Hand-over from yesterday's visit. The customer is a contract cleaner that runs its own machines in airports, shopping centres and hospitals, and its own fitters repair them. They want an autonomous floor scrubber-dryer for hard indoor floors. It wets the floor, scrubs it and takes the water up in one pass, without a driver. They will take 400 a year.

What they need:

- Unmanned, it works at 0.5 m/s and covers at least 1,000 m² an hour on open floor.
- It carries 90 litres of clean water and takes all of it back.
- It runs four hours on a charge. Their charging rooms are 24 V. It should draw no more than 1,250 W while scrubbing.
- The floor must be dry behind it, in bends too.
- It passes a clear opening of 1,000 mm and turns round in a 2 m aisle.
- It is no longer than 1,550 mm, to fit their goods lifts, and no higher than 1,500 mm, so that a person walking behind sees over it.
- Ready to work, with water, it weighs no more than 500 kg.
- It climbs and holds on a 1:12 ramp with full tanks, not scrubbing.

The public walks around it. It must see people and obstacles, stop at stairs, and stop if it touches someone. Stop functions are to reach PL d of ISO 13849-1.

Staff must also be able to drive it by hand from behind. With a flat battery, one person must be able to free it and push it away.

Cleaners rinse and change what touches the floor every day, and they carry no tools. The fitters want to change any electrical unit on site without draining or lifting out a tank. Everything low down lives in dirty water and detergent.

The designer's answer:

**What the brief fixes**

At 0.5 m/s, 1,000 m² an hour needs a path of 1,000 / 3,600 / 0.5 = 0.56 m. I estimate 300 to 330 kg dry, so about 415 kg with water. On a 1:12 ramp that takes 4,070 N × 0.083 = 338 N, plus about 80 N of rolling resistance. That ramp sizes the drive. Braking in front of people sizes the sensing.

**Turning in a 2 m aisle**

Two driven wheels stand near mid-length, 620 apart, with two castors behind. The machine turns about its axle, and its farthest point is about 830 mm away, so it needs a circle of 1,660 mm. With the driven axle back at the castors, 560 mm further, the nose would swing at 1,170 mm and need 2,340 mm.

The brushes lie ahead of the axle and the squeegee trails behind it. One 600 mm disc would also give the path, but it is 245 mm longer than a pair of 355 mm discs. The machine would grow from 1,380 to 1,625 mm. Two discs side by side scrub 711 mm.

**Stacking water over lead**

The mass limit leaves room for lead batteries. Four 6 V, 245 Ah blocks weigh 4 × 32 = 128 kg and sit low, between the side frames. The waste tank stands on a shelf above them. Clean water rides in two saddle tanks that are also the machine's flanks; a clean tank behind separate covers would lose the covers and their gaps from its volume.

The waste tank is about 0.213 m² inside and fills 398 mm deep to its full switch, which is 85 litres. One filler under the lid serves both saddle tanks through a 38 mm transfer hose.

**Wheels that climb, hold and stop**

Each wheel needs (338 + 80) / 2 × 0.125 = 26 N m on the ramp. A 300 W gearmotor at 35:1 gives 35 N m. Its 1 N m spring brake holds 35 N m at the wheel, where the slope asks for 21.

The wheel does not hang on the gearbox. A stainless axle runs in two 6205 bearings, 31 mm between centres, and the wheel's centre lies 8.5 mm outside the outer one. With half the machine on one wheel, that bearing carries 2,035 × 39.5 / 31 = 2,600 N, against a static rating of 7.8 kN.

A roller under the nose catches a forward pitch at about 5 degrees. At the foot of the ramp the floor rises 535 / 12 = 45 mm towards its 46 mm of clearance. Squashed or worn tyres can use up the rest, so the roller must sit higher; by how much has to be worked out. A lever behind the rear door releases both brakes by cable and stays past centre while the machine is pushed.

**Brushes that follow the floor**

The deck hangs on parallel links and rises 80 mm. Lifting about 27 kg at 225 mm, with the actuator at 105 mm, takes 570 N of its 2,200. A rigid actuator would fix the brush height, so its anchor slides on two sprung rods and the deck floats. The springs are set for 500 N on the brushes.

At a wet friction of 0.2, each disc needs 250 × 0.2 × 0.145 = 7 N m; its motor gives 14. The brushes hang on bayonet hubs: the motor's start locks them, and a sharp stop with the deck raised drops them.

**A squeegee that swings out in bends**

The blades span 874 mm, 81 mm more than the scrub path on each side. In a bend a fixed squeegee would be dragged at a slant and would not gather the water to its middle, so this one swings 25 degrees each way, pulled back by springs. It hangs on one rod end, so it also rolls with the floor. A wire lifts it; a wire cannot push, so the squeegee floats when down. The suction hose comes down beside the swing axis and is mostly twisted, not dragged.

**Stopping for people**

The motors' rated torque brakes with 2 × 35 / 0.125 = 560 N, or 1.35 m/s². Braking from 0.5 m/s takes 93 mm, but the bumper gives only 15. A bumper deep enough would lengthen the nose, so a laser scanner and sixteen sonars must slow the machine first. From 0.1 m/s it needs 2 mm to trip, 5 of delay and 4 of braking, which fits on the level.

Six floor sensors watch for stairs. Every stop device goes by two channels to one PL d safety relay, which holds the main contactor and the drive enable. The general I/O board is not in that path.

**Shapes that 400 a year can pay for**

Large injection moulds do not suit this volume. The hood, panels, bumper, base band and console are vacuum-formed ABS with draft and rounded edges. Tanks and lid are rotomoulded HDPE. Their sizes stray by about 1 %, so the tanks bolt through slots under wide washers. The clean tanks have 5 mm walls and four cones that tie the flank to the inner wall. The waste tank has 7 mm walls and 30 mm deep ribs against suction.

The frame is mostly laser-cut S355 in 3, 4.8 and 6.4 mm. Tenons locate most of its plates, and it is welded and powder coated. Square laser-cut edges would be hard on hands and paint, so they are rounded before coating. The squeegee body is a sand casting in A356. Only its small end housings are injection moulded. Motors, actuators, castors, brushes, hinges, sensors and controllers are bought.

**Wiring, and who reaches what**

The power electronics sit in an aluminium box behind the nose, with all cables but the fan's entering from below. A fan moves about 25 m³/h, which carries off 85 W at 10 K of rise. Each unit is screwed on from the front. The hood comes off with two wing latches and two screws, then the box cover with four, and no tank moves.

Assembly starts with the welded frame. Deck, squeegee arm, plumbing and wheel drives follow, then tanks, vacuum motor and electronics, then the skins. The batteries slide in from the rear on trays before the door closes. Squeegee and brushes go on last.

**Check against the brief**

- Area: met on straight lanes, 0.5 × 0.711 × 3,600 = 1,280 m²/h. Time lost in turns is to be tested.
- Water: missed. The tanks hold 85 litres to the filler's lip, not 90. Taking it all back is to be tested, since the waste tank's full switch trips at the same 85 litres. Both must grow: the clean tanks by 5 litres, the waste tank to over 90 below its switch. Where the room comes from, and how float and switch rise with it, has to be worked out.
- Four hours: to be tested. At an estimated mean of 950 W it uses 3.8 of 5.9 kWh. At a constant 1,250 W it would use 85 %, which I would not promise. Lead gives less at 40 A than at the usual 20-hour rating, so the sum needs the maker's five-hour capacity. Battery and charging socket are 24 V, as asked.
- Draw: to be tested. I expect 1,250 W on rough floors, with short peaks above it. The controller slows the brushes whenever the total nears that limit.
- Dry floor: to be tested, and missed in tight bends if the machine scrubs there. At a radius of 0.5 m and full swing, the squeegee's outer end runs about 20 mm inside the edge of the scrubbed track. So the controller shuts off the water and lifts the brushes early enough for the squeegee to dry their track before such a bend, and scrubs the skipped floor on a straight lane; from what radius needs a test.
- Opening: met, 900 mm wide, and about 950 with the squeegee fully out, or 970 over the side flap that it pushes aside.
- Aisle: met, 1,660 mm.
- Length and height: met, 1,380 and 1,332 mm.
- Mass: about 415 kg by estimate, to be weighed.
- Ramp: torque and holding met; grip on a wet ramp to be tested. The nose roller must sit higher to be sure of clearing the ramp's foot.
- People, obstacles and stairs: to be tested.
- Stop on touch: met only at the bumper and the rear safety edge, and from creep speed; on the level by the sum above. Down a full 1:12 ramp the slope leaves 0.54 m/s² for braking. If the machine rolls free through the 0.05 s of delay, it gains 0.04 m/s, and creep at 0.1 m/s would need 2 + 6 + 18 = 26 mm of the 15. So the controller creeps at 0.03 m/s wherever the computer's tilt sensor finds a ramp, for 2 + 2.5 + 4.5 = 9 mm; the delay is still to be measured. Missed behind, except near the floor: the tanks stand about 75 mm further back than the safety edge. Missed along the flanks and on the hood, which have no contact switch. Contact edges on the safety relay must cover the back at tank height, the flanks and the hood, clear of the sonars and the scanner's view; their depth has to be worked out, and opening and aisle checked again with them on.
- PL d: the relay is rated for it, but the sonars report through the I/O board and do not count. Nor does the computer's tilt sensor, on which the slower creep on ramps depends. The whole chain is still to be validated.
- Hand driving: met, with a thumb stick at the handlebar. Pushing effort with the brakes released is to be tested. If the battery dies while scrubbing, the self-locking actuator leaves the brushes down, which adds 500 × 0.2 = 100 N to the 80 N of rolling, before the motors' drag. The deck needs a lift by hand.
- No tools: met for brushes, squeegee and blades. Missed for the gauge wheels, and for the deck skirts, which reach the floor after 4 mm of bristle wear: their socket screws and lock nuts must give way to thumb screws or clips. The squeegee comes off on two star knobs. Its blades and end housings are held by thumb screws, where socket screws would need a hex key. The end housings' wells are 46.5 mm deep and too narrow for fingers, so their screws have necks of 47.5 mm and are turned above them.
- Electrical units: met for those in the box, for the fuse block behind the rear door and for the clean tank's empty switch. In a hole below the water line that switch could not be changed without draining, so it is a capacitive sensor, screwed on outside the wall. Access to motors and actuators is to be tested.
- Dirty water and detergent: not shown. Castors, brush clutch rings, hub washers and rod ends are only zinc-plated, and the deck, brush hubs and squeegee body are bare aluminium. They need stainless steel or a coating that stands the detergent, and the low motors and sensors a stated IP class.

Weak spots for now: the discs stand 1 mm apart, and only splayed bristles close that strip. The swinging squeegee has to push a rubber side flap aside, and I have not proved that it never catches. Each battery pack has 64 kg of blocks and needs a trolley that hooks to the frame; it is not drawn so far. The tanks' creep under water and suction needs a long test.

The model that follows doesn't have the larger tanks, the added contact edges or the other changes named above yet. Please don't release it before all are in.

design.py (build123d, millimetres) builds the pieces and their assembly, and ends with product, the parts list, where each made piece names the folder of its shop programs. Its other words: bodies: what moves as one, the first standing still; joins: how the copies of a body hold; joints: a tree, each at 0 in the pose drawn; stops: copies that meet at the end of a range; loops: pins that close a linkage; couples: gears, screws, belts and cables; followers: pushed along until they touch; rolls: how it runs on the floor; springs: their two ends; cables: drawn only; order: each copy with the way it comes from, and how far; show: about six seconds of the product at work; along: threaded on before the wire is fixed; limbs: a latch, tab or flap that bends as part of its piece; yearly: how many are made in a year; spec: the ratings, loads, sizes and flows of such a product; drives: what moves each axis; tools: tool points with their payload. Part 1 of 6:

FILE: design.py
"""Autonomous floor scrubber-dryer. X is the robot's left, Y its rear, Z up; the origin lies on the floor under the drive axle."""

import functools
import math

from build123d import *


# ---------------------------------------------------------------- stock
T2, T3, T5, T6 = 1.52, 3.04, 4.76, 6.35  # sheet and plate gauges
BEND_R = {T2: 1.6, T3: 3.2, T5: 7}
PITCH = {3: 0.5, 4: 0.7, 5: 0.8, 6: 1, 8: 1.25, 10: 1.5, 12: 1.75, 16: 2}  # ISO coarse threads
SIDES = (1, -1)  # left, right
X, Y, Z = Vector(1, 0, 0), Vector(0, 1, 0), Vector(0, 0, 1)

# ---------------------------------------------------------------- axes
WHEEL_D, WHEEL_W, TRACK = 250, 60, 620
AXLE_Z = WHEEL_D / 2
CASTOR_X, CASTOR_Y, CASTOR_H, CASTOR_D, CASTOR_TRAIL = 200, 560, 155, 125, 38
DISC_D, DISC_X, DECK_Y = 355, 178, -305  # the two brushes' tracks meet
LINK_Y, ARM_Z, LINK_Z, LINK_DROP = -80, 330, 235, 40  # frame pivots of the deck's parallel links
HORN_Y, HORN_Z, CROSS_Z = -92, 435, 372  # actuator pin and cross tube of the lift arms
LIFT_Y, LIFT_Z, LIFT_ANGLE = -76, 95, 6  # squeegee lift
SWING_Y, SWING, ROLL = 30, 25, 2  # squeegee swing, and its roll to an uneven floor
LID_AXIS_Y, LID_AXIS_Z, LID_OPENS = 251, 1165, 83

# ---------------------------------------------------------------- skin
FLANK_R, FLANK_X, FLANK_Y, FLANK_Z = 8000, 424, 130, -160  # each flank is part of one sphere: its radius and its outermost point
FLANK_IN = 252  # the flanks' inner faces
NOSE_BACK = 100  # the nose's plan is widest here
NOSE_ROWS = [(130, -578, 3.4), (200, -578, 3.4), (300, -574, 3.35), (470, -556, 3.2), (570, -541, 3.1), (700, -513, 2.85), (840, -473, 2.6), (950, -440, 2.4), (1030, -415, 2.27)]  # z, y of the tip, fullness
HOOD_WALL, HOOD_LOW, HOOD_TOP, HOOD_BACK, HOOD_STRIPS = 4, 163, 998, 60, 10
HOOD_SEAM = [(-156, 140), (-136, 399), (-82, 662, 60), (42, 792, 20), (-24, 1020)]  # y, z
SHIELD = [(0, 352), (60, 358), (112, 392), (146, 470), (166, 590), (172, 715), (205, 785), (275, 835), (275, 960), (0, 960)]  # x, z of half the sunk shield
MOUTH = [(0, 204), (150, 212), (198, 212), (236, 176), (270, 174), (294, 212), (296, 264), (276, 298), (232, 304), (150, 284), (0, 272)]  # scanner slot and corner pockets
GRIP = [(0, 940), (45, 946), (92, 992), (100, 1060), (0, 1060)]  # finger scoop under the lid
CHEEK_Z, CHEEK_DEEP = 520, 6  # crease along the cheeks
LAND_Y, LAND_Z, LAND_DEEP = -172, 512, 2.2  # flat land under the hood's fasteners
SCAN_WINDOW, SCAN_LOW, SCAN_HIGH = 66, 208, 258  # the scanner's head stands in this window
SCAN_Z, SCAN_BACK, SCAN_R, SCAN_FLARE, SCAN_BLEND = 231, -529, 9, 17, 10  # its fan leaves along a groove, whose round bottom lies behind its axis
SONAR_D, SONAR_L, FUNNEL_BLEND = 36, 20, 12
FRONT_FUNNELS = [(0, 597, 0, 60, 23, 17), (200, 588, 0, 60, 23, 12), (233, 871, 25, 40, 27, 10)]  # x, z, degrees from ahead that the sonar looks, depth, radius of the throat, half angle
SIDE_FUNNELS = [(-332, 582, 62, 26, 35, 3), (-208, 572, 86, 13, 38, 2), (-196, 712, 86, 20, 42, 2)]  # y, z and the same; they run out forward so that the hood draws off its tool
POCKET_SONAR = (252, 240)
LAMP_X, LAMP_Z, LAMP_LEAN, LAMP_LONG, LAMP_WIDE, LAMP_PEGS = 201, 405, 27, 104, 24, 60
LATCH_AT, SCREW_AT = (-139, 552), (-205, 472)
LIP_AT, PEG_D, PEG_L = (110, 182), 7.938, 9.5  # the hood's lip hangs on two pegs behind the bumper
LATCH_GRIP = (15, 45, 4)  # width, length, height

BUMPER_WALL, BUMPER_LOW, BUMPER_END, BUMPER_OUT, BUMPER_DRAFT = 3.1, 30, -112, 20, 2
BUMPER_RAKE = 3  # degrees that the lower edge rises toward the nose, where the brushes slide out under it
BUMPER_STEP_Z, BUMPER_STEP, BUMPER_ROLL, BUMPER_GAP = 128, 3, 8, 5
BUMPER_TRAVEL = 15
BUMPER_LEAD = BUMPER_TRAVEL - BUMPER_GAP  # so the bumper stands this far ahead of the nose's foot
BUMPER_WAVE = [(0, 203), (14, 206), (26, 206), (31, 184), (35, 171), (38, 176), (41, 215), (43.5, 268), (46.5, 287), (54, 286), (62, 270), (67, 243), (72, 208), (76, 193), (84, 190)]  # degrees round the nose, height
BUMPER_SCREWS, BUMPER_SCREW_Z = (0, 19.5, 35.5, 51, 64.5), 151  # degrees round the nose

TANK_WALL, TANK_EDGE, TANK_BACK_EDGE = 5, 14, 9
TANK_SIDE = [(-133, 388, 16), (60, 412, 150), (130, 412, 150), (262, 368, 150), (503, 368, 20), (503, 191, 16), (590, 191, 16), (590, 518, 18), (436, 518, 45), (578, 886, 18),
             (661, 890, 16), (696, 976, 40), (772, 1016, 24), (766, 1088, 24), (556, 1150, 500), (392, 1180, 250), (302, 1176, 50), (236, 1122, 30), (-15, 994, 16), (50, 792, 20), (-76, 662, 60)]  # y, z, radius
KISS_OFFS, KISS_D, KISS_DRAFT = [(80, 560), (275, 545), (230, 730), (350, 855)], 20, 5  # cones from the inner wall fuse with the flank and keep it from bellying
SEAM_AT, SEAM_R, SEAM_DEEP = (546, 372), 6, 2.5  # the side panel's seam runs on across the tank's leg
INLAY = [(150, 868, 4), (628, 984, 6), (498, 1088, 260), (366, 1136, 8), (318, 1008, 260)]  # the dark panel in each ear
INLAY_AT, INLAY_DEEP, INLAY_T, INLAY_SCREWS = (380, 1010), 9, 3, [(385, 1085), (450, 1005)]
SIGHT_LINE, SIGHT_D, GROOVE_R, GROOVE_DEEP = [(272, 330), (510, 945)], 20, 17, 6  # the sight hose and its groove
GUARD_SIDE = [(443, 523, 40), (604, 523, 20), (694, 884, 20), (582, 881, 16)]
GUARD_WALL = 4
COVER_WALL, COVER_EDGE, COVER_DRAFT = 3, 9, 3
PANEL_SIDE = [(-150, 192, 14), (499, 192, 14), (499, 364, 16), (261, 364, 154), (129, 408, 146), (60, 408, 146), (-134, 384, 14)]
PANEL_RIM, PANEL_SEAT_X, PANEL_SCREWS, ELBOW_AT = 378, 401, [(20, 318), (367, 318)], (118, 340)
SILL_X, SILL_LOW, SILL_FROM, SILL_BACK, SILL_CORNER = 428, 103, -146, 672, 110  # one band runs from inside the bumper's ends round the rear; these hold at its rim
SILL_OPENING = (372, 571, 30)  # half width, rear end and corner of the opening in its top, which reaches in under the panels
SILL_ARCH = [(-5, 101), (58, 148), (282, 148), (337, 101)]  # y, z; the squeegee's end rises and swings in it; its front lies behind the flap
SAFETY_EDGE, EDGE_Z = (22, 24), 118  # reach and height of the rubber edge round the band's rear
SILL_MID, SILL_PITCH, SILL_SCREW_Z = 202, 160, 172
FLAP_T, FLAP_ROOT, FLAP_SIDE = 3, 150, [(-94, 27, 6), (88, 27, 10), (140, 112, 20), (140, 180, 4), (-94, 180, 4)]
LID_WALL, LID_LOW, LID_BACK, LID_EDGE = 4, 1003, 243, 10
LID_FEET, LID_FOOT_R = (216, -205), 10  # two feet stand on the recovery tank, and set the height of its seal
LID_ROWS = [(980, 345, -428), (1240, 306, -402)]  # z, half width, y of the tip
CROWN_R, CROWN_Y, CROWN_Z = 1080, 200, 1224
LID_SIDE = [(-500, LID_LOW), (-12, LID_LOW), (LID_BACK, 1134), (LID_BACK, 1300), (-500, 1300)]
TRAY, TRAY_DEEP = [(-105, -305, 80), (105, -305, 80), (190, 140, 50), (-190, 140, 50)], 14
CONSOLE_LOW, CONSOLE_TOP, CONSOLE_HALF, CONSOLE_FRONT, CONSOLE_BREAK, CONSOLE_BACK = 985, 1157, 247, 238, 440, 672
CONSOLE_SLOPE, CONSOLE_LEAN, CONSOLE_SCREW_UP = 15, 10, 26
HOSE_LOW, HOSE_BEND = 221, 60  # the bottom and the radius of the sight hose's loop
HOSE_OUT, HOSE_CLIP_Z = 12, 800
BEACON_Y, DOME_AT = 355, (-158, 356)
DOME_R, DOME_CENTRE, DOME_BASE = 82, (-79, 54, 93), 38  # the antenna's dome, from its foot's stud
DOOR_Y, DOOR_TOP_Y, DOOR_KNEE, DOOR_LEAN, DOOR_HALF, DOOR_LOW, DOOR_R = 575, 668, 565, 16.5, 246, 191, 40
DOOR_SCREWS, REAR_SONARS = [(0, 222), (130, 527), (-130, 527), (140, 958), (-140, 958)], [(-190, 480), (0, 480), (190, 480)]  # x, z
REAR_CONTROLS = [(130, 22), (-130, 22)]  # charging socket and drive stick, low on the console's back: a plug 60 across passes under the handlebar
DRAIN_NOTCH = (170, 508, 935)  # x, and z from and to, of the door's notch for the drain hose
SCREEN_Y, SCREEN_W, SCREEN_H, BUTTONS = 556, 236, 160, [(172, 0), (-172, 60), (-172, 12)]  # stop button, key switch and start button beside the screen
PANEL_HOLE = 22.5  # for the 22 mm buttons of IEC 60947-5-1
BAR_Y, BAR_Z, BAR_D, BAR_BOLTS = 738, 1068, 31.75, [(700, 1018), (700, 1080)]  # handlebar

# ---------------------------------------------------------------- frame
SOLE_Z, FLOOR_Z, SHELF_Z = CASTOR_H + T6, 191, 505  # tops of the nose and tail plates, the chassis and the shelf
CHASSIS_HALF, CHASSIS_FRONT, CHASSIS_BACK, NOTCH_Y = 262, -100, 568, -45
SIDE_X, SIDE_FRONT, CHEEK_X = FLANK_IN - T3, -400, 75  # inner faces
NOSE_PLAN, NOSE_GAP = [(130, -562), (290, -522, 200), (385, -345, 500), (400, -135, 10), (262, -135, 10), (262, -101), (246, -101)], -420
NOSE_BOBBINS, RAIL_X, RAIL_SPAN = [(105, -536), (375, -190)], 382, 355
TAIL_BUFFER, BUFFER_H = (265, 632), 25  # two of them carry the rear of the base band
SILL_TOP = SOLE_Z + BUFFER_H + COVER_WALL
NOSE_DROPS, TAIL_DROP = [(200, -522), (378, -225)], (312, 630)  # the drop sensors lie ahead of, outside and behind all four wheels
BUMPER_SWITCH, HOOD_SWITCH = (145, -535), (-62, -550)
TIP_Y, TIP_CLEAR, TIP_HALF = -535, 46, 40  # the anti-tip roller under the nose clears the foot of a 1:12 ramp; its two legs stand beside the scanner
BEAM, BEAM_WALL, BEAM_R, BEAM_Y = 38.1, 3, 4.5, -445  # the square tube that carries those legs from side frame to side frame
BEAM_FRONT = BEAM_Y - BEAM / 2
SCANNER_Y, SCANNER_BOLTS = -533, 44
CARRIER_Z = SOLE_Z - T3 - 20  # top of the bumper carrier, one bobbin under the nose plate
TANK_BOLTS, GUARD_BOLTS = [(380, 555), (-20, 555), (150, 935), (540, 935), (545, 300)], [(515, 590), (605, 810)]  # the first of each is its datum
ROTO_STRAY, BOLT_WASHER = 0.01, (8.4, 24, 2)  # a rotomoulding's sizes hold to 1%, which slots under wide washers take up
TENON, TENON_PLAY, LUG_TENON = 30, 0.15, 12  # tenons locate the frame's plates in each other for welding
SHELF_TENONS, TOP_TENONS, SIDE_TENONS, CHEEK_TENONS = (-320, 60, 470), (310, 550), (-340, -170), (-270, -60)  # y
INSERT_D, INSERT_L, INSERT_TAPER, SOCKET_C = 18, 18, 0.035, 4  # the M8 insert lies in a tapered PE plug that is spin-welded into a cored boss
PLUG_HOLE, PLUG_L = 10, 10  # the M4 insert lies in a closed plug that is spin-welded into the tank's wall
WELD_NUTS = {4: (7, 3.5), 5: (9, 4.2), 6: (10, 5), 8: (14, 6.5)}  # DIN 928; thread: across flats and height
RIVET_HOLE, RIVET_HEAD, RIVET_L = 9, 11, 12  # the lid's M6 rivet nuts
HINGE_XS, HINGE_PITCH, LID_STOP_AT = (-140, 0, 140), 36, (70, 292)
RISER_Y, LIFTER_Y = 254, 200  # the top plate's riser and the squeegee's actuator
HOSE_D, HOSE_HOLE, HOSE_Y = 45, 54, SWING_Y + 6  # the suction hose comes down at the squeegee's swing axis, so that the swing only twists it
STAY_D, CROSS_D, TUBE_WALL, CROSS_WALL = 22.225, 25.4, 1.6, 3
HARNESS_HOLES, TAB_GAP = [(218, 275), (-218, 275)], 0.25  # a flat tab stands this far behind a curved cover

# ---------------------------------------------------------------- wheel drives
MOTOR_X, MOTOR_Y, GEARBOX_BOLTS, PILOT_D = 190, -28, 64, 62
BEARING_D, BEARING_BORE, BEARING_W, BEARING_AT = 52, 25, 15, (1, 32)  # 6205; all stations run outward from the chassis flange
HOUSING_L, COLLAR_D, HUB_AT, HUB_L, AXLE_IN, AXLE_OUT = 59, 35, 62, 30, -62, 117
INNER_KEY, OUTER_KEY = (6, 6, 32, -36), (8, 7, 25, 76)  # width, height, length, station
RELEASE_AT, RELEASE_DROP, RELEASE_TURN = (45, 580, 860), 60, 100  # the brake release's pivot behind the rear door, its cable stops below that, and its throw: 10 degrees past centre
LEVER_L, LEVER_W, CRANK_R, STOP_R, MAGNET_R = 110, 20, 18, 50, 75  # 25 N at its end pull both brake cables by 14
LEVER_WASHER, CRANK_SLEEVE, SWITCH_L = (8.4, 16, 1.6), (5.3, 8, 24), 16
WIRES_OUT, WIRE_EYES = (19, 35), (11, 22.5)  # both cables leave straight under the pivot, one behind the other, so that they are pulled alike; where their eyes ride on the crank's sleeve
SHEATH_STOP_Y, SHEATH_STOP_W = -105, 20  # ahead of each brake's lever a strip hangs from the shelf, and bears the end of the cable's sheath

# ---------------------------------------------------------------- deck
DECK_Z, DECK_R, RIM_R, RIM_LOW, SKIRT_LOW, BAND_Z, BAND_W = 66, 190, 183, 36, 4, 51, 18
BRUSH_BOLTS, BRUSH_TOP, CLUTCH_T, CLUTCH_PLAY = 74, 45, 3, 2  # the play lets a brush tilt to the floor
HUB_NECK, HUB_LUG_R, HUB_LUG_T = 25, 33, 6
HUB_LUG, CLUTCH_WINDOW, CLUTCH_STOP = 30, 36, 12  # degrees; three of each
NOZZLE_X, VALVE_Y, JET_UP = 140, -215, 22
PIN_D, EYE_PIN_D, EYE_GAP, LUG_H, ROD_END_L, LINK_BARREL, LINK_TAPPED = 12, 10, 21, 25, 54, 162, 26
BARREL_HEX = 19.05
ACTUATOR_SHUT, ACTUATOR_NECK, ACTUATOR_OFFSET = 185, LUG_H + T3, 42
DECK_SPARE, SQUEEGEE_SPARE = 24, 5  # stroke in hand: the deck's loads its springs and follows 20 of bristle wear
FLOAT_TRAVEL, FLOAT_WORK, ROD_X = 24, 12, 38  # the actuator's anchor slides on two sprung rods; at FLOAT_WORK the brushes bear 500 N, and 3.5 N more for each mm that the floor rises
COIL_D, COIL_WIRE, COIL_L = 28, 3.5, 80  # the deck springs as fitted
ANCHOR_Y = HORN_Y - ACTUATOR_SHUT - DECK_SPARE
ANCHOR_FACE = ANCHOR_Y - LUG_H - T5
HANGER_Y, HANGER_STEP = ANCHOR_FACE - 1, HORN_Z + 5  # a bush's flange lies between anchor and hanger

BODY_TOP, BODY_LOW, BODY_HALF = 47, 22, 440
FRONT_R, FRONT_Y, REAR_R, REAR_Y = 650, -280, 600, -185  # radii and centres of the blade faces
BLADE_T, BLADE_SCREWS, BLADE_SCREW_Z, BLADE_TAPPED, KNOB_TAPPED = 3, 6, 35, 9, 13.5
SUCTION_Y, SUCTION_D, KNOB_AT, ROLLER_AT, ROLLER_D, GAUGE_AT, GAUGE_D = 392, 32, (190, 363), (425, 225), 50, (150, 292), 50
END_AT, END_PLAN, END_TOP, END_EDGE, END_WALL, END_DRAFT = (390, 256), (-33, 36, -42, 42, 22), 96, 16, 2.5, 3  # a housing straddles each end, and shields its roller's screw and the blades' tips
END_NOTCHES, END_WELL = [(20, 68, 12), (-20, BODY_TOP + 0.5, 6)], 7  # where each notch starts, its top and its corner; the radius of the screw's well
GAUGE_STEP = (14, 1.5)  # the gauge wheels run ahead of the blades; a hole before and one behind set each this much higher or lower
TILT = 6  # the nuts on the pivot's stud let the arm's front down by up to this; at BLADE_FOLD the blades fold evenly from end to end
BLADE_WEAR = 4  # slots let a worn blade be set lower
ELBOW_UP, ELBOW_REACH = 60, 70
YOKE_HALF, YOKE_LOW, YOKE_HIGH, YOKE_BAR = 108, 86, 140, 14  # the window in the arm's tail, in which the suction hose swings
BLADE_FOLD = 3  # the blades fold by this until the gauge wheels carry; they are drawn straight
RING_SEAT, ELBOW_FLANGE, SWING_D, SWING_BUSH = (40, 2), 5.5, 16, 18  # the seat squeezes an O-ring 35 x 2.5 by a fifth
ARM_LOW, BOSS_TOP, PEG_R, SPRING_X, SPRING_Y, SPRING_Z = 53, 90.5, 100, 42, 318, 73

# ---------------------------------------------------------------- batteries, water and air
BATTERY, BATTERY_X, BATTERY_Y, TRAY_BOLTS = (190, 245, 255), 132, 290, (75, 556)
POST_H, CONNECTOR, CONNECTOR_UP, CONNECTOR_SCREWS = 14, (54, 130, 25), 164, (16, 44)  # battery posts, and each pack's connector on its strap
WASTE_HALF, WASTE_FRONT, WASTE_BACK, WASTE_TOP, WASTE_WALL = 240, -304, 235, 992, 7
RIB_DEEP, RIB_X, RIB_YS = 30, 70, (-125, 55)  # wall and ribs bear the 16 kPa of a blocked hose
FLUTE_HALF, FLUTE_END = 36, 4  # the suction hose lies in a deep flute, whose walls carry the top right behind the seal
WASTE_MOUTH, WASTE_BOLTS = (165, -232, -50), [(170, -215), (170, 85)]
SEAL_FROM, SEAL_W, SEAL_SUNK = 16, 9, 4  # the seal's groove round the mouth
SEAL_BEAD, SEAL_LIP, LIP_T = 6, (16, 15), 2  # height of the seal's foot over the tank; reach and free height of its lip
SPIGOTS, SPIGOT_D = [(0, 955), (-140, 955), (140, 526)], 38  # x, z of inlet, air outlet and drain
FULL_SWITCH, VACUUM_SENSOR = (140, 910), (140, 955)  # the float shuts only at a water level of 919, over the switch
SUMP_HALF, SUMP_FRONT, SUMP_DEEP, WASTE_SLIDE = 42, 153, 14, 24  # a sump at the drain lets its bore lie level with the floor; the tank slides forward before it is lifted out
BAFFLE_X, BAFFLE_SCREWS = -98, [(-75, 65), (-75, 165)]
LEG_FRONT, OUTLETS, EMPTY_SWITCH, EMPTY_FEET = 503, [(290, 218), (345, 218)], (320, 265), 40  # the empty switch feels the water through the wall; its screws' pitch
FILLER_AT, FILLER, TRANSFER_AT = (285, 120), (40, 120), (318, 640)  # one mouth under the lid fills the left tank, and through the transfer hose the right one, which has a breather there
TAP_Y, STRAINER_Y, PUMP_Y, METER_Y, METER_Z, FOOT_PITCH = 370, 265, 160, -45, 282, 64
TAP_ELBOW, CROSSING = (30, 28), (490, 146)  # reach and drop of the tap's second inlet; y and z at which the left tank's hose crosses under the chassis, behind the lifted squeegee's swing
VACUUM_AT, VACUUM_FEET, DRAIN_CLIP = (-140, 424), 88, (630, 880)

# ---------------------------------------------------------------- electronics
BOX_HALF, BOX_FRONT, BOX_BACK, BOX_TOP = 175, -420, -312, 820
BOX_SCREWS, BOX_LIP, COVER_SCREW_X = [(100, -336), (160, -400)], 24, 140
PORT_Y, PORT_PITCH, EAVES, GASKET_T = -380, 65, 12, 2.4
BOX_PORTS = [(k * PORT_PITCH, PORT_Y) for k in range(-2, 3)]
UNITS = {"Computer": (-90, 735, 150, 90, 42), "Traction controller": (-90, 635, 150, 90, 36), "Cleaning controller": (90, 635, 150, 90, 36),
         "Safety relay": (-105, 560, 124, 44, 30), "Contactor": (10, 562, 100, 50, 40), "DC converter": (115, 560, 100, 44, 30),  # x, z, width, height, depth
         "Fuse block": (0, 472, 144, 50, 36)}  # x, y on the shelf behind the rear door
BOXED = list(UNITS)[:-1]
FOOT_W, FOOT_T = 12, 4  # each unit has a flange at both ends, and is screwed on from the front
FAN, FAN_T, FAN_BORE, FAN_PITCH, FILTER_T = 80, 25, 76, 71.5, 10  # standard 80 mm fan
VENT_Y, VENT_ZS = -364, (735, 590)  # air comes in beside the computer, and leaves low on the other side
LOOM_PLUG, HOOD_PLUG, DOOR_PLUG = (70, 22, 18), (0, -370), (120, 520)  # the looms of hood and door are unplugged here
PORT_D, GROMMET_LIP = 44, 2.5  # holes for the cable grommets
BOARD_AT, BOARD_W, BOARD_H, BOARD_UP = (90, 735), 140, 90, 8


# ---------------------------------------------------------------- helpers
def outline(corners, inset=0.0):
    """A face through corners (u, v) or (u, v, radius), moved inward by inset."""
    spots = [Vector(c[0], c[1]) for c in corners]
    hand = math.copysign(1, sum(a.cross(b).Z for a, b in zip(spots, spots[1:] + spots[:1])))
    ends = []
    for k, corner in enumerate(corners):
        come, go = (spots[k] - spots[k - 1]).normalized(), (spots[(k + 1) % len(spots)] - spots[k]).normalized()
        turn = math.atan2(come.cross(go).Z, come.dot(go))
        left = (Vector(-come.Y - go.Y, come.X + go.X)).normalized()
        tip = spots[k] + left * (hand * inset / math.cos(turn / 2))
        radius = corner[2] - inset * hand * math.copysign(1, turn) if len(corner) > 2 else 0
        back = radius * math.tan(abs(turn) / 2)
        ends.append((tip - come * back, tip + left * math.copysign(radius / math.cos(turn / 2) - radius, turn), tip + go * back) if radius > 0 else (tip,))
    edges = []
    for here, there in zip(ends, ends[1:] + ends[:1]):
        if len(here) == 3:
            edges.append(Edge.make_three_point_arc(*here))
        if (there[0] - here[-1]).length > 1e-4:
            edges.append(Edge.make_line(here[-1], there[0]))
    face = Face(Wire(edges))
    return face if face.normal_at().Z > 0 else -face


def bevelled(corners):
    """The same corners with a chamfer for each round, as standard parts are drawn."""
    out = []
    for before, corner, after in zip(corners[-1:] + corners, corners, corners[1:] + corners[:1]):
        spot = Vector(corner[:2])
        out += [tuple(spot + (Vector(other[:2]) - spot).normalized() * 0.6 * corner[2])[:2] for other in (before, after)] if len(corner) > 2 else [corner]
    return out


def both_halves(half):
    """The corners of a symmetric outline from those of its half at +u."""
    return [*half, *[(-c[0], *c[1:]) for c in reversed(half) if c[0]]]


def eased(share):
    """0 below 0, 1 above 1, and a smooth ramp between."""
    return (1 - math.cos(math.pi * min(max(share, 0), 1))) / 2


def faired(rows, at, column=1):
    """A column of a table, read on a smooth curve through its rows."""
    k = max(i for i in range(len(rows) - 1) if i == 0 or rows[i][0] <= at)
    rate = lambda i: (rows[min(i + 1, len(rows) - 1)][column] - rows[max(i - 1, 0)][column]) / (rows[min(i + 1, len(rows) - 1)][0] - rows[max(i - 1, 0)][0])
    step = rows[k + 1][0] - rows[k][0]
    t = (at - rows[k][0]) / step
    return (1 + 2 * t) * (1 - t) ** 2 * rows[k][column] + t * (1 - t) ** 2 * step * rate(k) + t * t * (3 - 2 * t) * rows[k + 1][column] + t * t * (t - 1) * step * rate(k + 1)


def depth_in(half, u, v):
    """How far a point lies inside a symmetric outline that is given by its half; 0 outside."""
    u, inside, nearest = abs(u), False, math.inf
    for (a, b), (c, d) in zip(half, half[1:]):
        inside ^= (b > v) != (d > v) and u < a + (v - b) * (c - a) / (d - b)
        t = min(max(((u - a) * (c - a) + (v - b) * (d - b)) / ((c - a) ** 2 + (d - b) ** 2), 0), 1)
        nearest = min(nearest, math.hypot(u - a - t * (c - a), v - b - t * (d - b)))
    return nearest * inside


def steps(*runs):
    """Stations from the first number on: each further (end, count) adds evenly spaced ones."""
    out = [runs[0]]
    for end, count in runs[1:]:
        start = out[-1]
        out += [start + (end - start) * (k + 1) / count for k in range(count)]
    return out


def solve(function, low, high):
    """Where a function changes its sign between low and high."""
    for _ in range(40):
        middle = (low + high) / 2
        low, high = (middle, high) if function(middle) * function(low) > 0 else (low, middle)
    return low


def fair_curve(points):
    return Edge.make_spline(points, parameters=list(range(len(points))))


def fair_curves(points, parts):
    """The same curve in tangent lengths."""
    if parts == 1:
        return [fair_curve(points)]
    last = len(points) - 1
    rate = lambda k: (points[min(k + 1, last)] - points[max(k - 1, 0)]) / (2 if 0 < k < last else 1)
    cuts = [round(k) for k in steps(0, (last, parts))]
    return [Edge.make_spline(points[a:b + 1], tangents=[rate(a), rate(b)], parameters=list(range(b - a + 1)), scale=False) for a, b in zip(cuts, cuts[1:])]


def skin(inner, outer, strips=1):
    """A thin shell, lofted through matching rows of points on its two faces."""
    return Solid.make_loft([Wire([*fair_curves(b, strips), Edge.make_line(b[-1], a[-1]), *fair_curves(a[::-1], strips), Edge.make_line(a[0], b[0])]) for a, b in zip(inner, outer)])


def facing(origin, normal):
    """A plane on a surface: z along the normal, x level."""
    normal = Vector(normal).normalized()
    return Plane(origin, Vector(0, 0, 1).cross(normal) if abs(normal.Z) < 0.999 else (1, 0, 0), normal)


def other_side(plane, side=-1):
    """The like seat on the right side of the robot."""
    return facing((side * plane.origin.X, plane.origin.Y, plane.origin.Z), (side * plane.z_dir.X, plane.z_dir.Y, plane.z_dir.Z))


def drill(seats, d, depth, above=5):
    """Holes square to the given planes."""
    for seat in seats:
        add(Solid.make_cylinder(d / 2, depth + above, seat.offset(-depth)), mode=Mode.SUBTRACT)


def core(d, pitch=None):
    """The tap drill of a thread."""
    return round(d - (pitch or PITCH[d]), 1)


def tap(seats, d, deep):
    """Blind threads, with room for the tap's tip."""
    drill(seats, d, deep)
    drill(seats, core(d), deep + 2 * PITCH[d])


def insert_pins(seats, inset):
    """The mould's chamfered pins that core blind sockets for the M8 plugs; with inset, the bosses that form round them."""
    r, deep, chamfered = INSERT_D / 2 + inset, INSERT_L + SOCKET_C + 1 + inset, SOCKET_C + 0.6 * inset
    root = [(r + 1, 1), (r + 1, -inset), (r - 0.3, -inset - 2)] if inset else [(r + INSERT_TAPER, 1)]
    tip = r - (deep - chamfered) * INSERT_TAPER
    for seat in seats:
        spin([(0, 1), *root, (tip, chamfered - deep), (tip - chamfered, -deep), (0, -deep)], seat, Mode.SUBTRACT)


def turned(profile):
    """A solid of revolution about Z from corners (radius, z)."""
    with BuildPart() as part:
        revolve(Plane.XZ * outline(profile), Axis.Z)
    return part.part


def mirrored(spots):
    """Each (u, v) on the left, then on the right."""
    return [(side * u, v) for u, v in spots for side in SIDES]


def grid(across, along, u=0, v=0):
    return [(u + a * across / 2, v + b * along / 2) for a in SIDES for b in SIDES]


def oblong(u0, u1, v0, v1, r=0):
    return [(u0, v0, r), (u1, v0, r), (u1, v1, r), (u0, v1, r)]


def hexagon(across):
    return [(across / math.sqrt(3) * math.cos(k * math.pi / 3), across / math.sqrt(3) * math.sin(k * math.pi / 3)) for k in range(6)]


def level(z, spots, way=1):
    """Seats at one height that face up, or down."""
    return [facing((x, y, z), way * Z) for x, y in spots]


def seats_on(plane, spots, up=0, way=1):
    """Seats at spots of a plane, facing along it or against it."""
    return [Plane(plane.from_local_coords((u, v, up)), plane.x_dir, plane.z_dir * way) for u, v in spots]


def over(seat, up=0):
    """The seat that faces the other way, up further along."""
    return seats_on(seat, [(0, 0)], up, -1)[0]


def turned_over(plane, t):
    """Where a flat piece of the left side lies on the right."""
    flip = lambda v: Vector(-v.X, v.Y, v.Z)
    return Plane(flip(plane.offset(t).origin), flip(plane.x_dir), -flip(plane.z_dir))


def slab(plane, corners, t, mode=Mode.ADD):
    """An outline on a plane, t thick."""
    extrude(plane * outline(corners), abs(t), dir=plane.z_dir * math.copysign(1, t), mode=mode)


def cut_out(plane, corners, t):
    slab(plane, corners, t, Mode.SUBTRACT)


def pierce(plane, spots, d, t):
    """Round holes through a sheet that lies on a plane."""
    add([Solid.make_cylinder(d / 2, t + 0.2, seat) for seat in seats_on(plane, spots, -0.1)], mode=Mode.SUBTRACT)


def bolt_slots(plane, spots, datum, t):
    """Holes for the M8 screws of a rotomoulding: slots that point at its datum, as long as its size may stray."""
    for spot in spots:
        away = Vector(spot) - Vector(datum)
        with BuildSketch(plane, mode=Mode.PRIVATE) as hole, Locations(spot):
            if away.length:
                SlotCenterToCenter(math.ceil(2 * ROTO_STRAY * away.length), 10, rotation=math.degrees(math.atan2(away.Y, away.X)))
            else:
                Circle(9 / 2)
        extrude(hole.sketch, t, dir=plane.z_dir, mode=Mode.SUBTRACT)


def mortise(plane, u0, u1, v0, v1, t):
    """The slot for a tenon of this section."""
    cut_out(plane, oblong(min(u0, u1) - TENON_PLAY, max(u0, u1) + TENON_PLAY, v0 - TENON_PLAY, v1 + TENON_PLAY), t)


def tenons(ys, length=TENON):
    return [(y - length / 2, y + length / 2) for y in ys]


def rod(start, way, d, length, mode=Mode.ADD):
    add(Solid.make_cylinder(d / 2, length, facing(start, way)), mode=mode)


def block(x0, x1, y0, y1, z0, z1, r=0, mode=Mode.ADD):
    slab(Plane.XY.offset(z0), oblong(x0, x1, y0, y1, r), z1 - z0, mode)


def spin(profile, at=Plane.XY, mode=Mode.ADD):
    """Corners (radius, z) revolved about a plane's normal."""
    revolve(at * (Plane.XZ * outline(profile)), Axis(at.origin, at.z_dir), mode=mode)


def sectors(r0, r1, z0, z1, angle, start=0, mode=Mode.ADD):
    """Three evenly spaced parts of a ring, each angle wide."""
    with PolarLocations(0, 3, start - angle / 2):
        add(Solid.revolve(Plane.XZ * outline(oblong(r0, r1, z0, z1)), angle, Axis.Z), mode=mode)


def fold(root, out, up, width, t, leg, angle=90, r=None):
    """A bend and the leg after it: the flat ends at root, on the inside of the bend, runs on along out and turns toward up.
    leg is a length or an outline. Gives the leg's inner face, with y along the leg."""
    r = r or BEND_R[t]
    flat = Plane(root, out.cross(up), up)
    section = Face(Wire.make_polygon([flat.from_local_coords((u, 0, w)) for u, w, _ in oblong(-width / 2, width / 2, -t, 0)]))
    revolve(section, Axis(flat.offset(r).origin, flat.x_dir), angle)
    after = Plane(flat.location * Pos(0, 0, r) * Rot(angle, 0, 0) * Pos(0, 0, -r))
    if leg:
        slab(after, leg if isinstance(leg, list) else [(-width / 2, 0), (width / 2, 0), (width / 2, leg, 3), (-width / 2, leg, 3)], -t)
    return after


def setback(t):
    """From the outside of a square bend to the end of its flat."""
    return BEND_R[t] + t


def tab(seat, t, z, width, beyond, stem):
    """A tab bent up from a level sheet (top at z), so that its outer face lies in seat; stem is the flat that joins it to the sheet."""
    out, r = Vector(seat.z_dir.X, seat.z_dir.Y).normalized(), BEND_R[t]
    lean = math.asin(seat.z_dir.Z)
    rise = (seat.origin.Z - z - r - (r + t) * math.sin(lean)) / math.cos(lean)
    root = seat.origin - seat.y_dir * rise - seat.z_dir * (r + t) - Z * r
    if stem:
        slab(Plane(root, out.cross(Z), Z), oblong(-width / 2, width / 2, -stem, 0), -t)
    fold(root, out, Z, width, t, rise + beyond, 90 + math.degrees(lean))


# ---------------------------------------------------------------- the skin's surfaces
def flank_x(y, z):
    return FLANK_X - FLANK_R + math.sqrt(FLANK_R**2 - (y - FLANK_Y) ** 2 - (z - FLANK_Z) ** 2)


FLANK_CENTRE = Vector(FLANK_X - FLANK_R, FLANK_Y, FLANK_Z)


def flank_seat(y, z, out=0.0):
    spot = Vector(flank_x(y, z), y, z)
    return facing(spot, spot - FLANK_CENTRE).offset(out)


def flank_ball(inset=0.0):
    return Pos(FLANK_CENTRE) * Rot(0, 0, 180) * Solid.make_sphere(FLANK_R - inset)


def oval(turn, half, tip, full):
    """A point of the nose's plan, turn degrees round from its tip."""
    s, c = math.sin(math.radians(turn)), math.cos(math.radians(turn))
    r = (abs(s) ** full + abs(c) ** full) ** (-1 / full)
    return half * r * s, NOSE_BACK - (NOSE_BACK - tip) * r * c


def nose(turn, z, inset=0.0):
    """The plain nose."""
    return Vector(*oval(turn, flank_x(FLANK_Y, z) - inset, faired(NOSE_ROWS, z) + inset, faired(NOSE_ROWS, z, 2)), z)


def seat_on(surface, u, v):
    """The plane that touches surface(u, v)."""
    return facing(surface(u, v), (surface(u + 0.05, v) - surface(u - 0.05, v)).cross(surface(u, v + 0.3) - surface(u, v - 0.3)))


LAND = seat_on(lambda u, v: nose(u, v, HOOD_WALL), solve(lambda u: nose(u, LAND_Z).Y - LAND_Y, 0, 89), LAND_Z).offset(-LAND_DEEP)


def hood_face(turn, z):
    """The hood's inner face: the nose with its cheek creases, shield, scanner slot, finger scoop and lands."""
    side, turn = math.copysign(1, turn), abs(turn)
    cheek = CHEEK_DEEP * eased((z - CHEEK_Z + 14) / 28) * eased((CHEEK_Z + 260 - z) / 240) * eased((turn - 22) / 12) * eased((62 - turn) / 14)
    p = nose(turn, z, HOOD_WALL + cheek)
    p += Vector(0, 9 * eased(depth_in(SHIELD, p.X, z) / 30) * eased((900 - z) / 200) + 22 * eased(depth_in(MOUTH, p.X, z) / 32) + 20 * eased(depth_in(GRIP, p.X, z) / 40), 0)
    p += X * 0.03 * max(p.Y + 100 * eased((760 - z) / 200), 0)  # draft toward the rear edge
    p -= Vector(max((p - LAND.origin).dot(LAND.z_dir), 0) / LAND.z_dir.X, 0, 0)
    return Vector(side * p.X, p.Y, z)


@functools.cache
def hood_seat(z, x=None, y=None):
    """A plane on the outside of the hood, on the left."""
    turn = solve(lambda u: hood_face(u, z).X - x if y is None else hood_face(u, z).Y - y, -1, 88)
    return seat_on(hood_face, turn, z).offset(HOOD_WALL)


def thickened(grid, wall, hand=1):
    """The rows of points that lie one wall outside a grid."""
    pick = lambda row, k: row[min(max(k, 0), len(row) - 1)]
    return [[p + (pick(row, i + 1) - pick(row, i - 1)).cross(pick(grid, j + 1)[i] - pick(grid, j - 1)[i]).normalized() * (hand * wall) for i, p in enumerate(row)] for j, row in enumerate(grid)]


@functools.cache
def hood_rows():
    turns = steps(0, (45, 30), (72, 16), (88, 4))
    halves = [[hood_face(turn, z) for turn in turns] for z in steps(HOOD_LOW - 15, (318, 24), (560, 16), (920, 14), (HOOD_TOP + 14, 9))]
    return [[Vector(-p.X, p.Y, p.Z) for p in row[:0:-1]] + row for row in halves]


def funnels():
    """For each sonar's funnel: the plane at the centre of its round throat, with z along the beam, the throat's radius and the half angle."""
    spots = [(hood_seat(z, x=x), sizes, SIDES if x else SIDES[:1]) for x, z, *sizes in FRONT_FUNNELS] + [(hood_seat(z, y=y), sizes, SIDES) for y, z, *sizes in SIDE_FUNNELS]
    return [(other_side(facing(seat.origin, -Y.rotate(Axis.Z, looks)).offset(r - deep), side), r, flare) for seat, (looks, deep, r, flare), sides in spots for side in sides]


def funnel(throat, r, flare):
    """A ball-nosed cone that opens forward."""
    c, s = math.cos(math.radians(flare)), math.sin(math.radians(flare))
    with BuildPart(mode=Mode.PRIVATE) as cone:
        with BuildSketch(Plane.XZ):
            with BuildLine():
                RadiusArc((0, -r), (r * c, -r * s), -r)
                Polyline((r * c, -r * s), ((r + 150 * s) / c, 150), (0, 150), (0, -r))
            make_face()
        revolve(axis=Axis.Z)
    return Plane(throat.origin, math.copysign(1, throat.origin.X) * X if abs(throat.z_dir.X) > 0.1 else Z, -Y) * cone.part


def scan_groove(inset):
    r, c, s = SCAN_R + inset, math.cos(math.radians(SCAN_FLARE)), math.sin(math.radians(SCAN_FLARE))
    centre, half = SCAN_BACK - SCAN_R, (r + 60 * s) / c
    with BuildSketch(Plane.YZ, mode=Mode.PRIVATE) as section:
        with BuildLine():
            bottom = ThreePointArc((centre + r * s, SCAN_Z - r * c), (centre + r, SCAN_Z), (centre + r * s, SCAN_Z + r * c))
            Polyline(bottom @ 1, (centre - 60, SCAN_Z + half), (centre - 60, SCAN_Z - half), bottom @ 0)
        make_face()
    return extrude(section.sketch, 300, both=True, mode=Mode.PRIVATE)


def sonar_seats():
    """In the funnels' throats, then in the two pockets."""
    throats = [throat.offset(-math.sqrt(r * r - SONAR_D**2 / 4)) for throat, r, _ in funnels()]
    return throats + [other_side(hood_seat(POCKET_SONAR[1], x=POCKET_SONAR[0]), side).offset(2) for side in SIDES]


def lamp_seats():
    return [Plane(other_side(hood_seat(LAMP_Z, x=LAMP_X), side).location * Rot(0, 0, -side * LAMP_LEAN)) for side in SIDES]


def lamp_pegs():
    return [Plane(seat.location * Pos(0, way * LAMP_PEGS / 2)) for seat in lamp_seats() for way in SIDES]


def hood_screws():
    """Seats on the left: the latch screw, and the screw below it."""
    return hood_seat(LATCH_AT[1], y=LATCH_AT[0]), hood_seat(SCREW_AT[1], y=SCREW_AT[0])


def lip_seats():
    return [other_side(hood_seat(LIP_AT[1], x=LIP_AT[0]), side) for side in SIDES]


TRIM = facing(LAND.origin, -other_side(LAND).z_dir)  # level while the hood lies on its right land to be trimmed


def hood_offcut(side):
    """What lies behind the hood's rear edge, as seen on TRIM."""
    seen = [TRIM.to_local_coords(Vector(side * (flank_x(c[0], c[1]) - 2), c[0], c[1])) for c in HOOD_SEAM]
    return outline([*[(p.X, p.Y, *c[2:]) for p, c in zip(seen, HOOD_SEAM)], (500, seen[-1].Y), (500, seen[0].Y)])


def scan_window():
    return oblong(-SCAN_WINDOW / 2, SCAN_WINDOW / 2, SCAN_LOW, SCAN_HIGH, 8)


def hood_body(inset=0.0):
    """The hood's outside as a solid, or with inset the tool that it is formed on."""
    rows = hood_rows()
    if not inset:
        rows = [[Vector(p.X, p.Y, row[0].Z) for p in out] if k in (0, len(rows) - 1) else out for k, (row, out) in enumerate(zip(rows, thickened(rows, HOOD_WALL)))]
    with BuildPart() as body:
        add(Solid.make_loft([Wire([*fair_curves(row, HOOD_STRIPS), Edge.make_line(row[-1], row[0])]) for row in rows]))
        add([funnel(throat, r + inset, flare) for throat, r, flare in funnels()], mode=Mode.SUBTRACT)
        mouths = body.faces().filter_by(lambda face: face.geom_type in (GeomType.CONE, GeomType.SPHERE)).edges()
        fillet(mouths.filter_by(GeomType.BSPLINE), FUNNEL_BLEND - inset)
        add(scan_groove(inset), mode=Mode.SUBTRACT)
        groove = body.faces().filter_by(lambda face: face.geom_type in (GeomType.CYLINDER, GeomType.PLANE) and SCAN_LOW - 10 < face.center().Z < SCAN_HIGH)
        fillet(groove.edges().filter_by(GeomType.BSPLINE), SCAN_BLEND - inset)
    return body.part


def make_hood():
    offcuts = [extrude(TRIM.offset((side - 1) * LAND.origin.X) * hood_offcut(side), 150, both=True) for side in SIDES]
    with BuildPart() as hood:
        add(hood_body())
        block(-500, 500, -700, HOOD_BACK, HOOD_LOW, HOOD_TOP, mode=Mode.INTERSECT)
        add([hood_body(HOOD_WALL), *offcuts], mode=Mode.SUBTRACT)
        extrude(Plane.XZ.offset(500) * outline(scan_window()), 100, mode=Mode.SUBTRACT)
        add([Solid.make_cylinder(d / 2, 32, seat.offset(-18)) for d, seats in hood_holes() for seat in seats], mode=Mode.SUBTRACT)
    return hood.part


def hood_holes():
    return [(SONAR_D, sonar_seats()), (10, lamp_pegs()), (9, lip_seats()), (8.5, [other_side(seat, side) for seat in hood_screws() for side in SIDES])]


def bumper_base(turn):
    """The plane square to the nose's foot: z outward, y up."""
    return seat_on(lambda u, v: nose(u, 170) + Vector(0, -BUMPER_LEAD, v - 170), turn, 0)


def bumper_out(z):
    """How far the bumper's inner face stands outside the plane of bumper_base."""
    return BUMPER_OUT - (z - BUMPER_LOW) * math.tan(math.radians(BUMPER_DRAFT)) - BUMPER_STEP * eased((z - BUMPER_STEP_Z + 6) / 12)


@functools.cache
def bumper_rows():
    """Upright sections of the bumper's inner face: skirt, step, band, rolled top and lip."""
    rows = []
    for turn in steps(0, (22, 11), (50, 42), (80, 20)):
        base, top = bumper_base(turn), faired(BUMPER_WAVE, turn) - BUMPER_WALL - BUMPER_ROLL
        side = [(bumper_out(z), z) for z in steps(BUMPER_LOW - 12, (100, 4), (118, 3), (138, 7), (150, 3), (top - 4, 6))]
        roll = [(bumper_out(top) - BUMPER_ROLL * (1 - math.cos(a)), top + BUMPER_ROLL * math.sin(a)) for a in steps(0, (math.pi / 2, 5))]
        lip = [(out, top + BUMPER_ROLL) for out in steps(roll[-1][0], (-14, 4))[1:]]
        rows.append([base.from_local_coords((0, z, out)) for out, z in side + roll + lip])
    return [[Vector(-p.X, p.Y, p.Z) for p in row] for row in rows[:0:-1]] + rows


BUMPER_RIM = Plane((0, BUMPER_END, BUMPER_LOW), X, (0, math.tan(math.radians(BUMPER_RAKE)), 1))


def bumper_trim():
    """Start, middle and end of each arc of the bumper's inner edge, as seen on its rim's plane."""
    turns = steps(-84, (-60, 4), (-20, 12), (20, 8), (60, 12), (84, 4))
    spots = [tuple(BUMPER_RIM.to_local_coords(bumper_base(turn).from_local_coords((0, faired(BUMPER_WAVE, abs(turn)), BUMPER_GAP))))[:2] for turn in turns]
    return [spots[k:k + 3] for k in range(0, len(spots) - 2, 2)]


def bumper_seats():
    turns = sorted({way * turn for turn in BUMPER_SCREWS for way in SIDES})
    return [seat_on(lambda u, z: bumper_base(u).from_local_coords((0, z, bumper_out(z))), turn, BUMPER_SCREW_Z).offset(BUMPER_WALL) for turn in turns]


def make_front_bumper():
    inner = bumper_rows()
    outer = thickened(inner, BUMPER_WALL, -1)
    for end in (0, -1):
        flat = Plane(inner[end][0], z_dir=(inner[end][-1] - inner[end][0]).cross(Vector(0, 0, 1)))
        outer[end] = [p.project_to_plane(flat) for p in outer[end]]
    arcs = bumper_trim()
    with BuildPart() as bumper:
        add(skin(inner, outer))
        split(bisect_by=Plane.XZ.offset(-BUMPER_END))
        split(bisect_by=BUMPER_RIM)
        with BuildSketch(BUMPER_RIM):
            with BuildLine():
                for arc in arcs:
                    ThreePointArc(*arc)
                Line(arcs[-1][-1], arcs[0][0])
            make_face()
        extrude(amount=400, mode=Mode.SUBTRACT)
        add([Solid.make_cylinder(5.5 / 2, 10, seat.offset(-6)) for seat in bumper_seats()], mode=Mode.SUBTRACT)
    return bumper.part

def flank_body(side_view, inset):
    """A body cut from the left flank by its side view, with rounded edges."""
    with BuildPart() as body:
        extrude(Plane.YZ.offset(FLANK_IN + inset) * outline(side_view, inset), FLANK_X - FLANK_IN)
        add(flank_ball(inset), mode=Mode.INTERSECT)
        fillet(body.faces().filter_by(GeomType.SPHERE)[0].edges(), TANK_EDGE - inset)
        fillet(body.faces().sort_by(Axis.X)[0].edges(), TANK_BACK_EDGE - inset)
    return body.part


INLAY_FLOOR = flank_seat(*INLAY_AT, -INLAY_DEEP)


def on_inlay(corners):
    seen = [INLAY_FLOOR.to_local_coords(Vector(flank_x(c[0], c[1]), c[0], c[1])) for c in corners]
    return [(p.X, p.Y, *c[2:]) for p, c in zip(seen, corners)]


def inlay_screws():
    return [Plane(INLAY_FLOOR.location * Pos(*spot)) for spot in on_inlay(INLAY_SCREWS)]


def kiss_offs(inset):
    """The mould's cones end so near the flank that both walls melt into one there; with inset, the posts that form round them."""
    cones = []
    for y, z in KISS_OFFS:
        deep, r = flank_x(y, z) - FLANK_IN, KISS_D / 2 + inset
        root = r + (deep - inset) * math.tan(math.radians(KISS_DRAFT))
        cone = facing((FLANK_IN, y, z), X) * turned([(0, -1), (root + 14, -1), (root + 14, inset), (root, inset, TANK_BACK_EDGE - inset), (r, deep), (0, deep)])
        cones.append(cone if inset else cone & flank_ball(1.8 * TANK_WALL))
    return cones


def solution_tank_body(side, inset=0.0):
    """The tank's outside, or with inset the room in it, drawn on the left."""
    grown = inset * math.tan(math.radians(22.5))
    foot, head = (flank_seat(*spot, GROOVE_R - GROOVE_DEEP) for spot in SIGHT_LINE)
    seam = flank_seat(*SEAM_AT).x_dir
    with BuildPart() as tank:
        add(flank_body(TANK_SIDE, inset))
        loft([INLAY_FLOOR.offset(up - inset) * outline(on_inlay(INLAY), -up - grown - 1) for up in (0, 16)], ruled=True, mode=Mode.SUBTRACT)
        if side > 0:
            a, b = foot.origin - FLANK_CENTRE, head.origin - FLANK_CENTRE
            across = Plane(foot.origin, a, a.cross(b).cross(a))
            revolve(across * Face(Wire.make_circle(GROOVE_R + inset)), Axis(FLANK_CENTRE, a.cross(b)), a.get_angle(b) + 0.25, mode=Mode.SUBTRACT)
        rod(flank_seat(*SEAM_AT, SEAM_R - SEAM_DEEP).origin - seam * 70, seam, 2 * (SEAM_R + inset), 140, Mode.SUBTRACT)
        add(kiss_offs(inset), mode=Mode.SUBTRACT)
        insert_pins(inner_seats(TANK_BOLTS + BAR_BOLTS), inset)
    return tank.part


def inner_seats(spots):
    return [facing((FLANK_IN, y, z), -X) for y, z in spots]


def leg_seat(spot):
    return facing((spot[0], LEG_FRONT, spot[1]), -Y)


def empty_switch_screws():
    return seats_on(leg_seat(EMPTY_SWITCH), mirrored([(EMPTY_FEET / 2, 0)]))


def filler_seat():
    """On the tank's slope under the lid."""
    (y1, z1, _), (y0, z0, _) = TANK_SIDE[-4:-2]
    return facing((*FILLER_AT, z0 + (z1 - z0) * (FILLER_AT[1] - y0) / (y1 - y0)), (0, z0 - z1, y1 - y0))


def filler_mouth():
    wide, long = FILLER
    return oblong(-wide / 2, wide / 2, -long / 2, long / 2, wide / 2 - 1)


def groove_seat(z, out):
    """Over the groove of the sight hose, with y along it."""
    foot, head = (flank_seat(*spot).origin - FLANK_CENTRE for spot in SIGHT_LINE)
    normal = (foot + (head - foot) * ((z - SIGHT_LINE[0][1]) / (SIGHT_LINE[1][1] - SIGHT_LINE[0][1]))).normalized()
    return Plane(FLANK_CENTRE + normal * (FLANK_R + out), head.cross(foot), normal)


def solution_tank_holes(side):
    left = side > 0
    return [(PLUG_HOLE, inlay_screws() + [groove_seat(HOSE_CLIP_Z, -GROOVE_DEEP), *empty_switch_screws()] * left), (SPIGOT_D, inner_seats([TRANSFER_AT])),
            (16, [leg_seat(OUTLETS[0])] + ([leg_seat(OUTLETS[1])] if left else [filler_seat()]))]


def solution_tank(side):
    with BuildPart() as tank:
        add(solution_tank_body(side))
        add(solution_tank_body(side, TANK_WALL), mode=Mode.SUBTRACT)
        add([Solid.make_cylinder(d / 2, TANK_WALL + 3, over(seat, 1)) for d, seats in solution_tank_holes(side) for seat in seats], mode=Mode.SUBTRACT)
        if side > 0:
            cut_out(filler_seat().offset(1), filler_mouth(), -TANK_WALL - 3)
        else:
            mirror(about=Plane.YZ, mode=Mode.REPLACE)
    return tank.part


def make_solution_tank_left():
    return solution_tank(1)


def make_solution_tank_right():
    return solution_tank(-1)


def corner_guard_body(inset=0.0):
    with BuildPart() as body:
        add(flank_body(GUARD_SIDE, inset))
        insert_pins(inner_seats(GUARD_BOLTS), inset)
    return body.part


def guard_vent():
    """It lets the closed moulding breathe."""
    return inner_seats([tuple(sum(pair) / 2 for pair in zip(*GUARD_BOLTS))])


def corner_guard(side):
    with BuildPart() as guard:
        add(corner_guard_body())
        add(corner_guard_body(GUARD_WALL), mode=Mode.SUBTRACT)
        drill(guard_vent(), 6, GUARD_WALL + 1, 1)
        if side < 0:
            mirror(about=Plane.YZ, mode=Mode.REPLACE)
    return guard.part


def make_corner_guard_left():
    return corner_guard(1)


def make_corner_guard_right():
    return corner_guard(-1)


def make_flank_inlay():
    with BuildPart() as inlay:
        extrude(outline(on_inlay(INLAY)), INLAY_T)
        with Locations(*on_inlay(INLAY_SCREWS)):
            Hole(4.5 / 2)
    return inlay.part


def tray_sides(side_view, rim, inset):
    """The drafted sides of a formed cover that is pulled along X; the side view holds at its rim."""
    lean = math.tan(math.radians(COVER_DRAFT))
    return loft([Plane.YZ.offset(rim + up) * outline(side_view, inset + up * lean) for up in (-15, 50)], ruled=True, mode=Mode.PRIVATE)


def side_panel_body(inset=0.0):
    with BuildPart() as body:
        add(tray_sides(PANEL_SIDE, PANEL_RIM, inset))
        add(flank_ball(inset), mode=Mode.INTERSECT)
        fillet(body.faces().filter_by(GeomType.SPHERE)[0].edges(), COVER_EDGE - inset)
        for y, z in PANEL_SCREWS:  # dimples for the fasteners
            add(Solid.make_cone(10 + 0.41 * inset, 25 + 0.41 * inset, 15, facing((PANEL_SEAT_X - inset, y, z), (1, 0, 0))), mode=Mode.SUBTRACT)
    return body.part


def side_panel_holes(side):
    return [(6.6, [facing((PANEL_SEAT_X, y, z), (1, 0, 0)) for y, z in PANEL_SCREWS]), (16, [flank_seat(*ELBOW_AT)] if side > 0 else [])]


def side_panel(side):
    with BuildPart() as panel:
        add(side_panel_body())
        add(side_panel_body(COVER_WALL), mode=Mode.SUBTRACT)
        split(bisect_by=Plane.YZ.offset(PANEL_RIM))
        for d, seats in side_panel_holes(side):
            drill(seats, d, COVER_WALL + 2, 1)
        if side < 0:
            mirror(about=Plane.YZ, mode=Mode.REPLACE)
    return panel.part


def make_side_panel_left():
    return side_panel(1)


def make_side_panel_right():
    return side_panel(-1)


SILL_SCREWS = [SILL_MID + (k - 1.5) * SILL_PITCH for k in range(4)]
SILL_LEAN = math.tan(math.radians(COVER_DRAFT))
SILL_FACE = Plane(facing((SILL_X, 0, SILL_LOW), (1, 0, SILL_LEAN)).location * Pos(0, -SILL_LOW))  # the band's left side, with the robot's y and z
EDGE_HOLE = facing((0, SILL_BACK - (EDGE_Z - SILL_LOW) * SILL_LEAN, EDGE_Z), Y)


def base_band_body(inset=0.0):
    plan = both_halves([(SILL_X, SILL_FROM - 40, 20), (SILL_X, SILL_BACK, SILL_CORNER)])
    with BuildPart() as body:
        loft([Plane.XY.offset(z) * outline(plan, inset + (z - SILL_LOW) * SILL_LEAN) for z in (SILL_LOW - 15, SILL_TOP - inset)], ruled=True)
        fillet(body.faces().sort_by(Axis.Z)[-1].edges(), COVER_EDGE - inset)
    return body.part


def sill_opening():
    half, back, r = SILL_OPENING
    return oblong(-half, half, SILL_FROM - 40, back, r)


def sill_seats():
    return seats_on(SILL_FACE, [(y, SILL_SCREW_Z) for y in SILL_SCREWS])


def base_band_holes():
    return [(5.5, [other_side(seat, side) for seat in sill_seats() for side in SIDES] + [EDGE_HOLE]), (6.6, level(SILL_TOP, mirrored([TAIL_BUFFER])))]
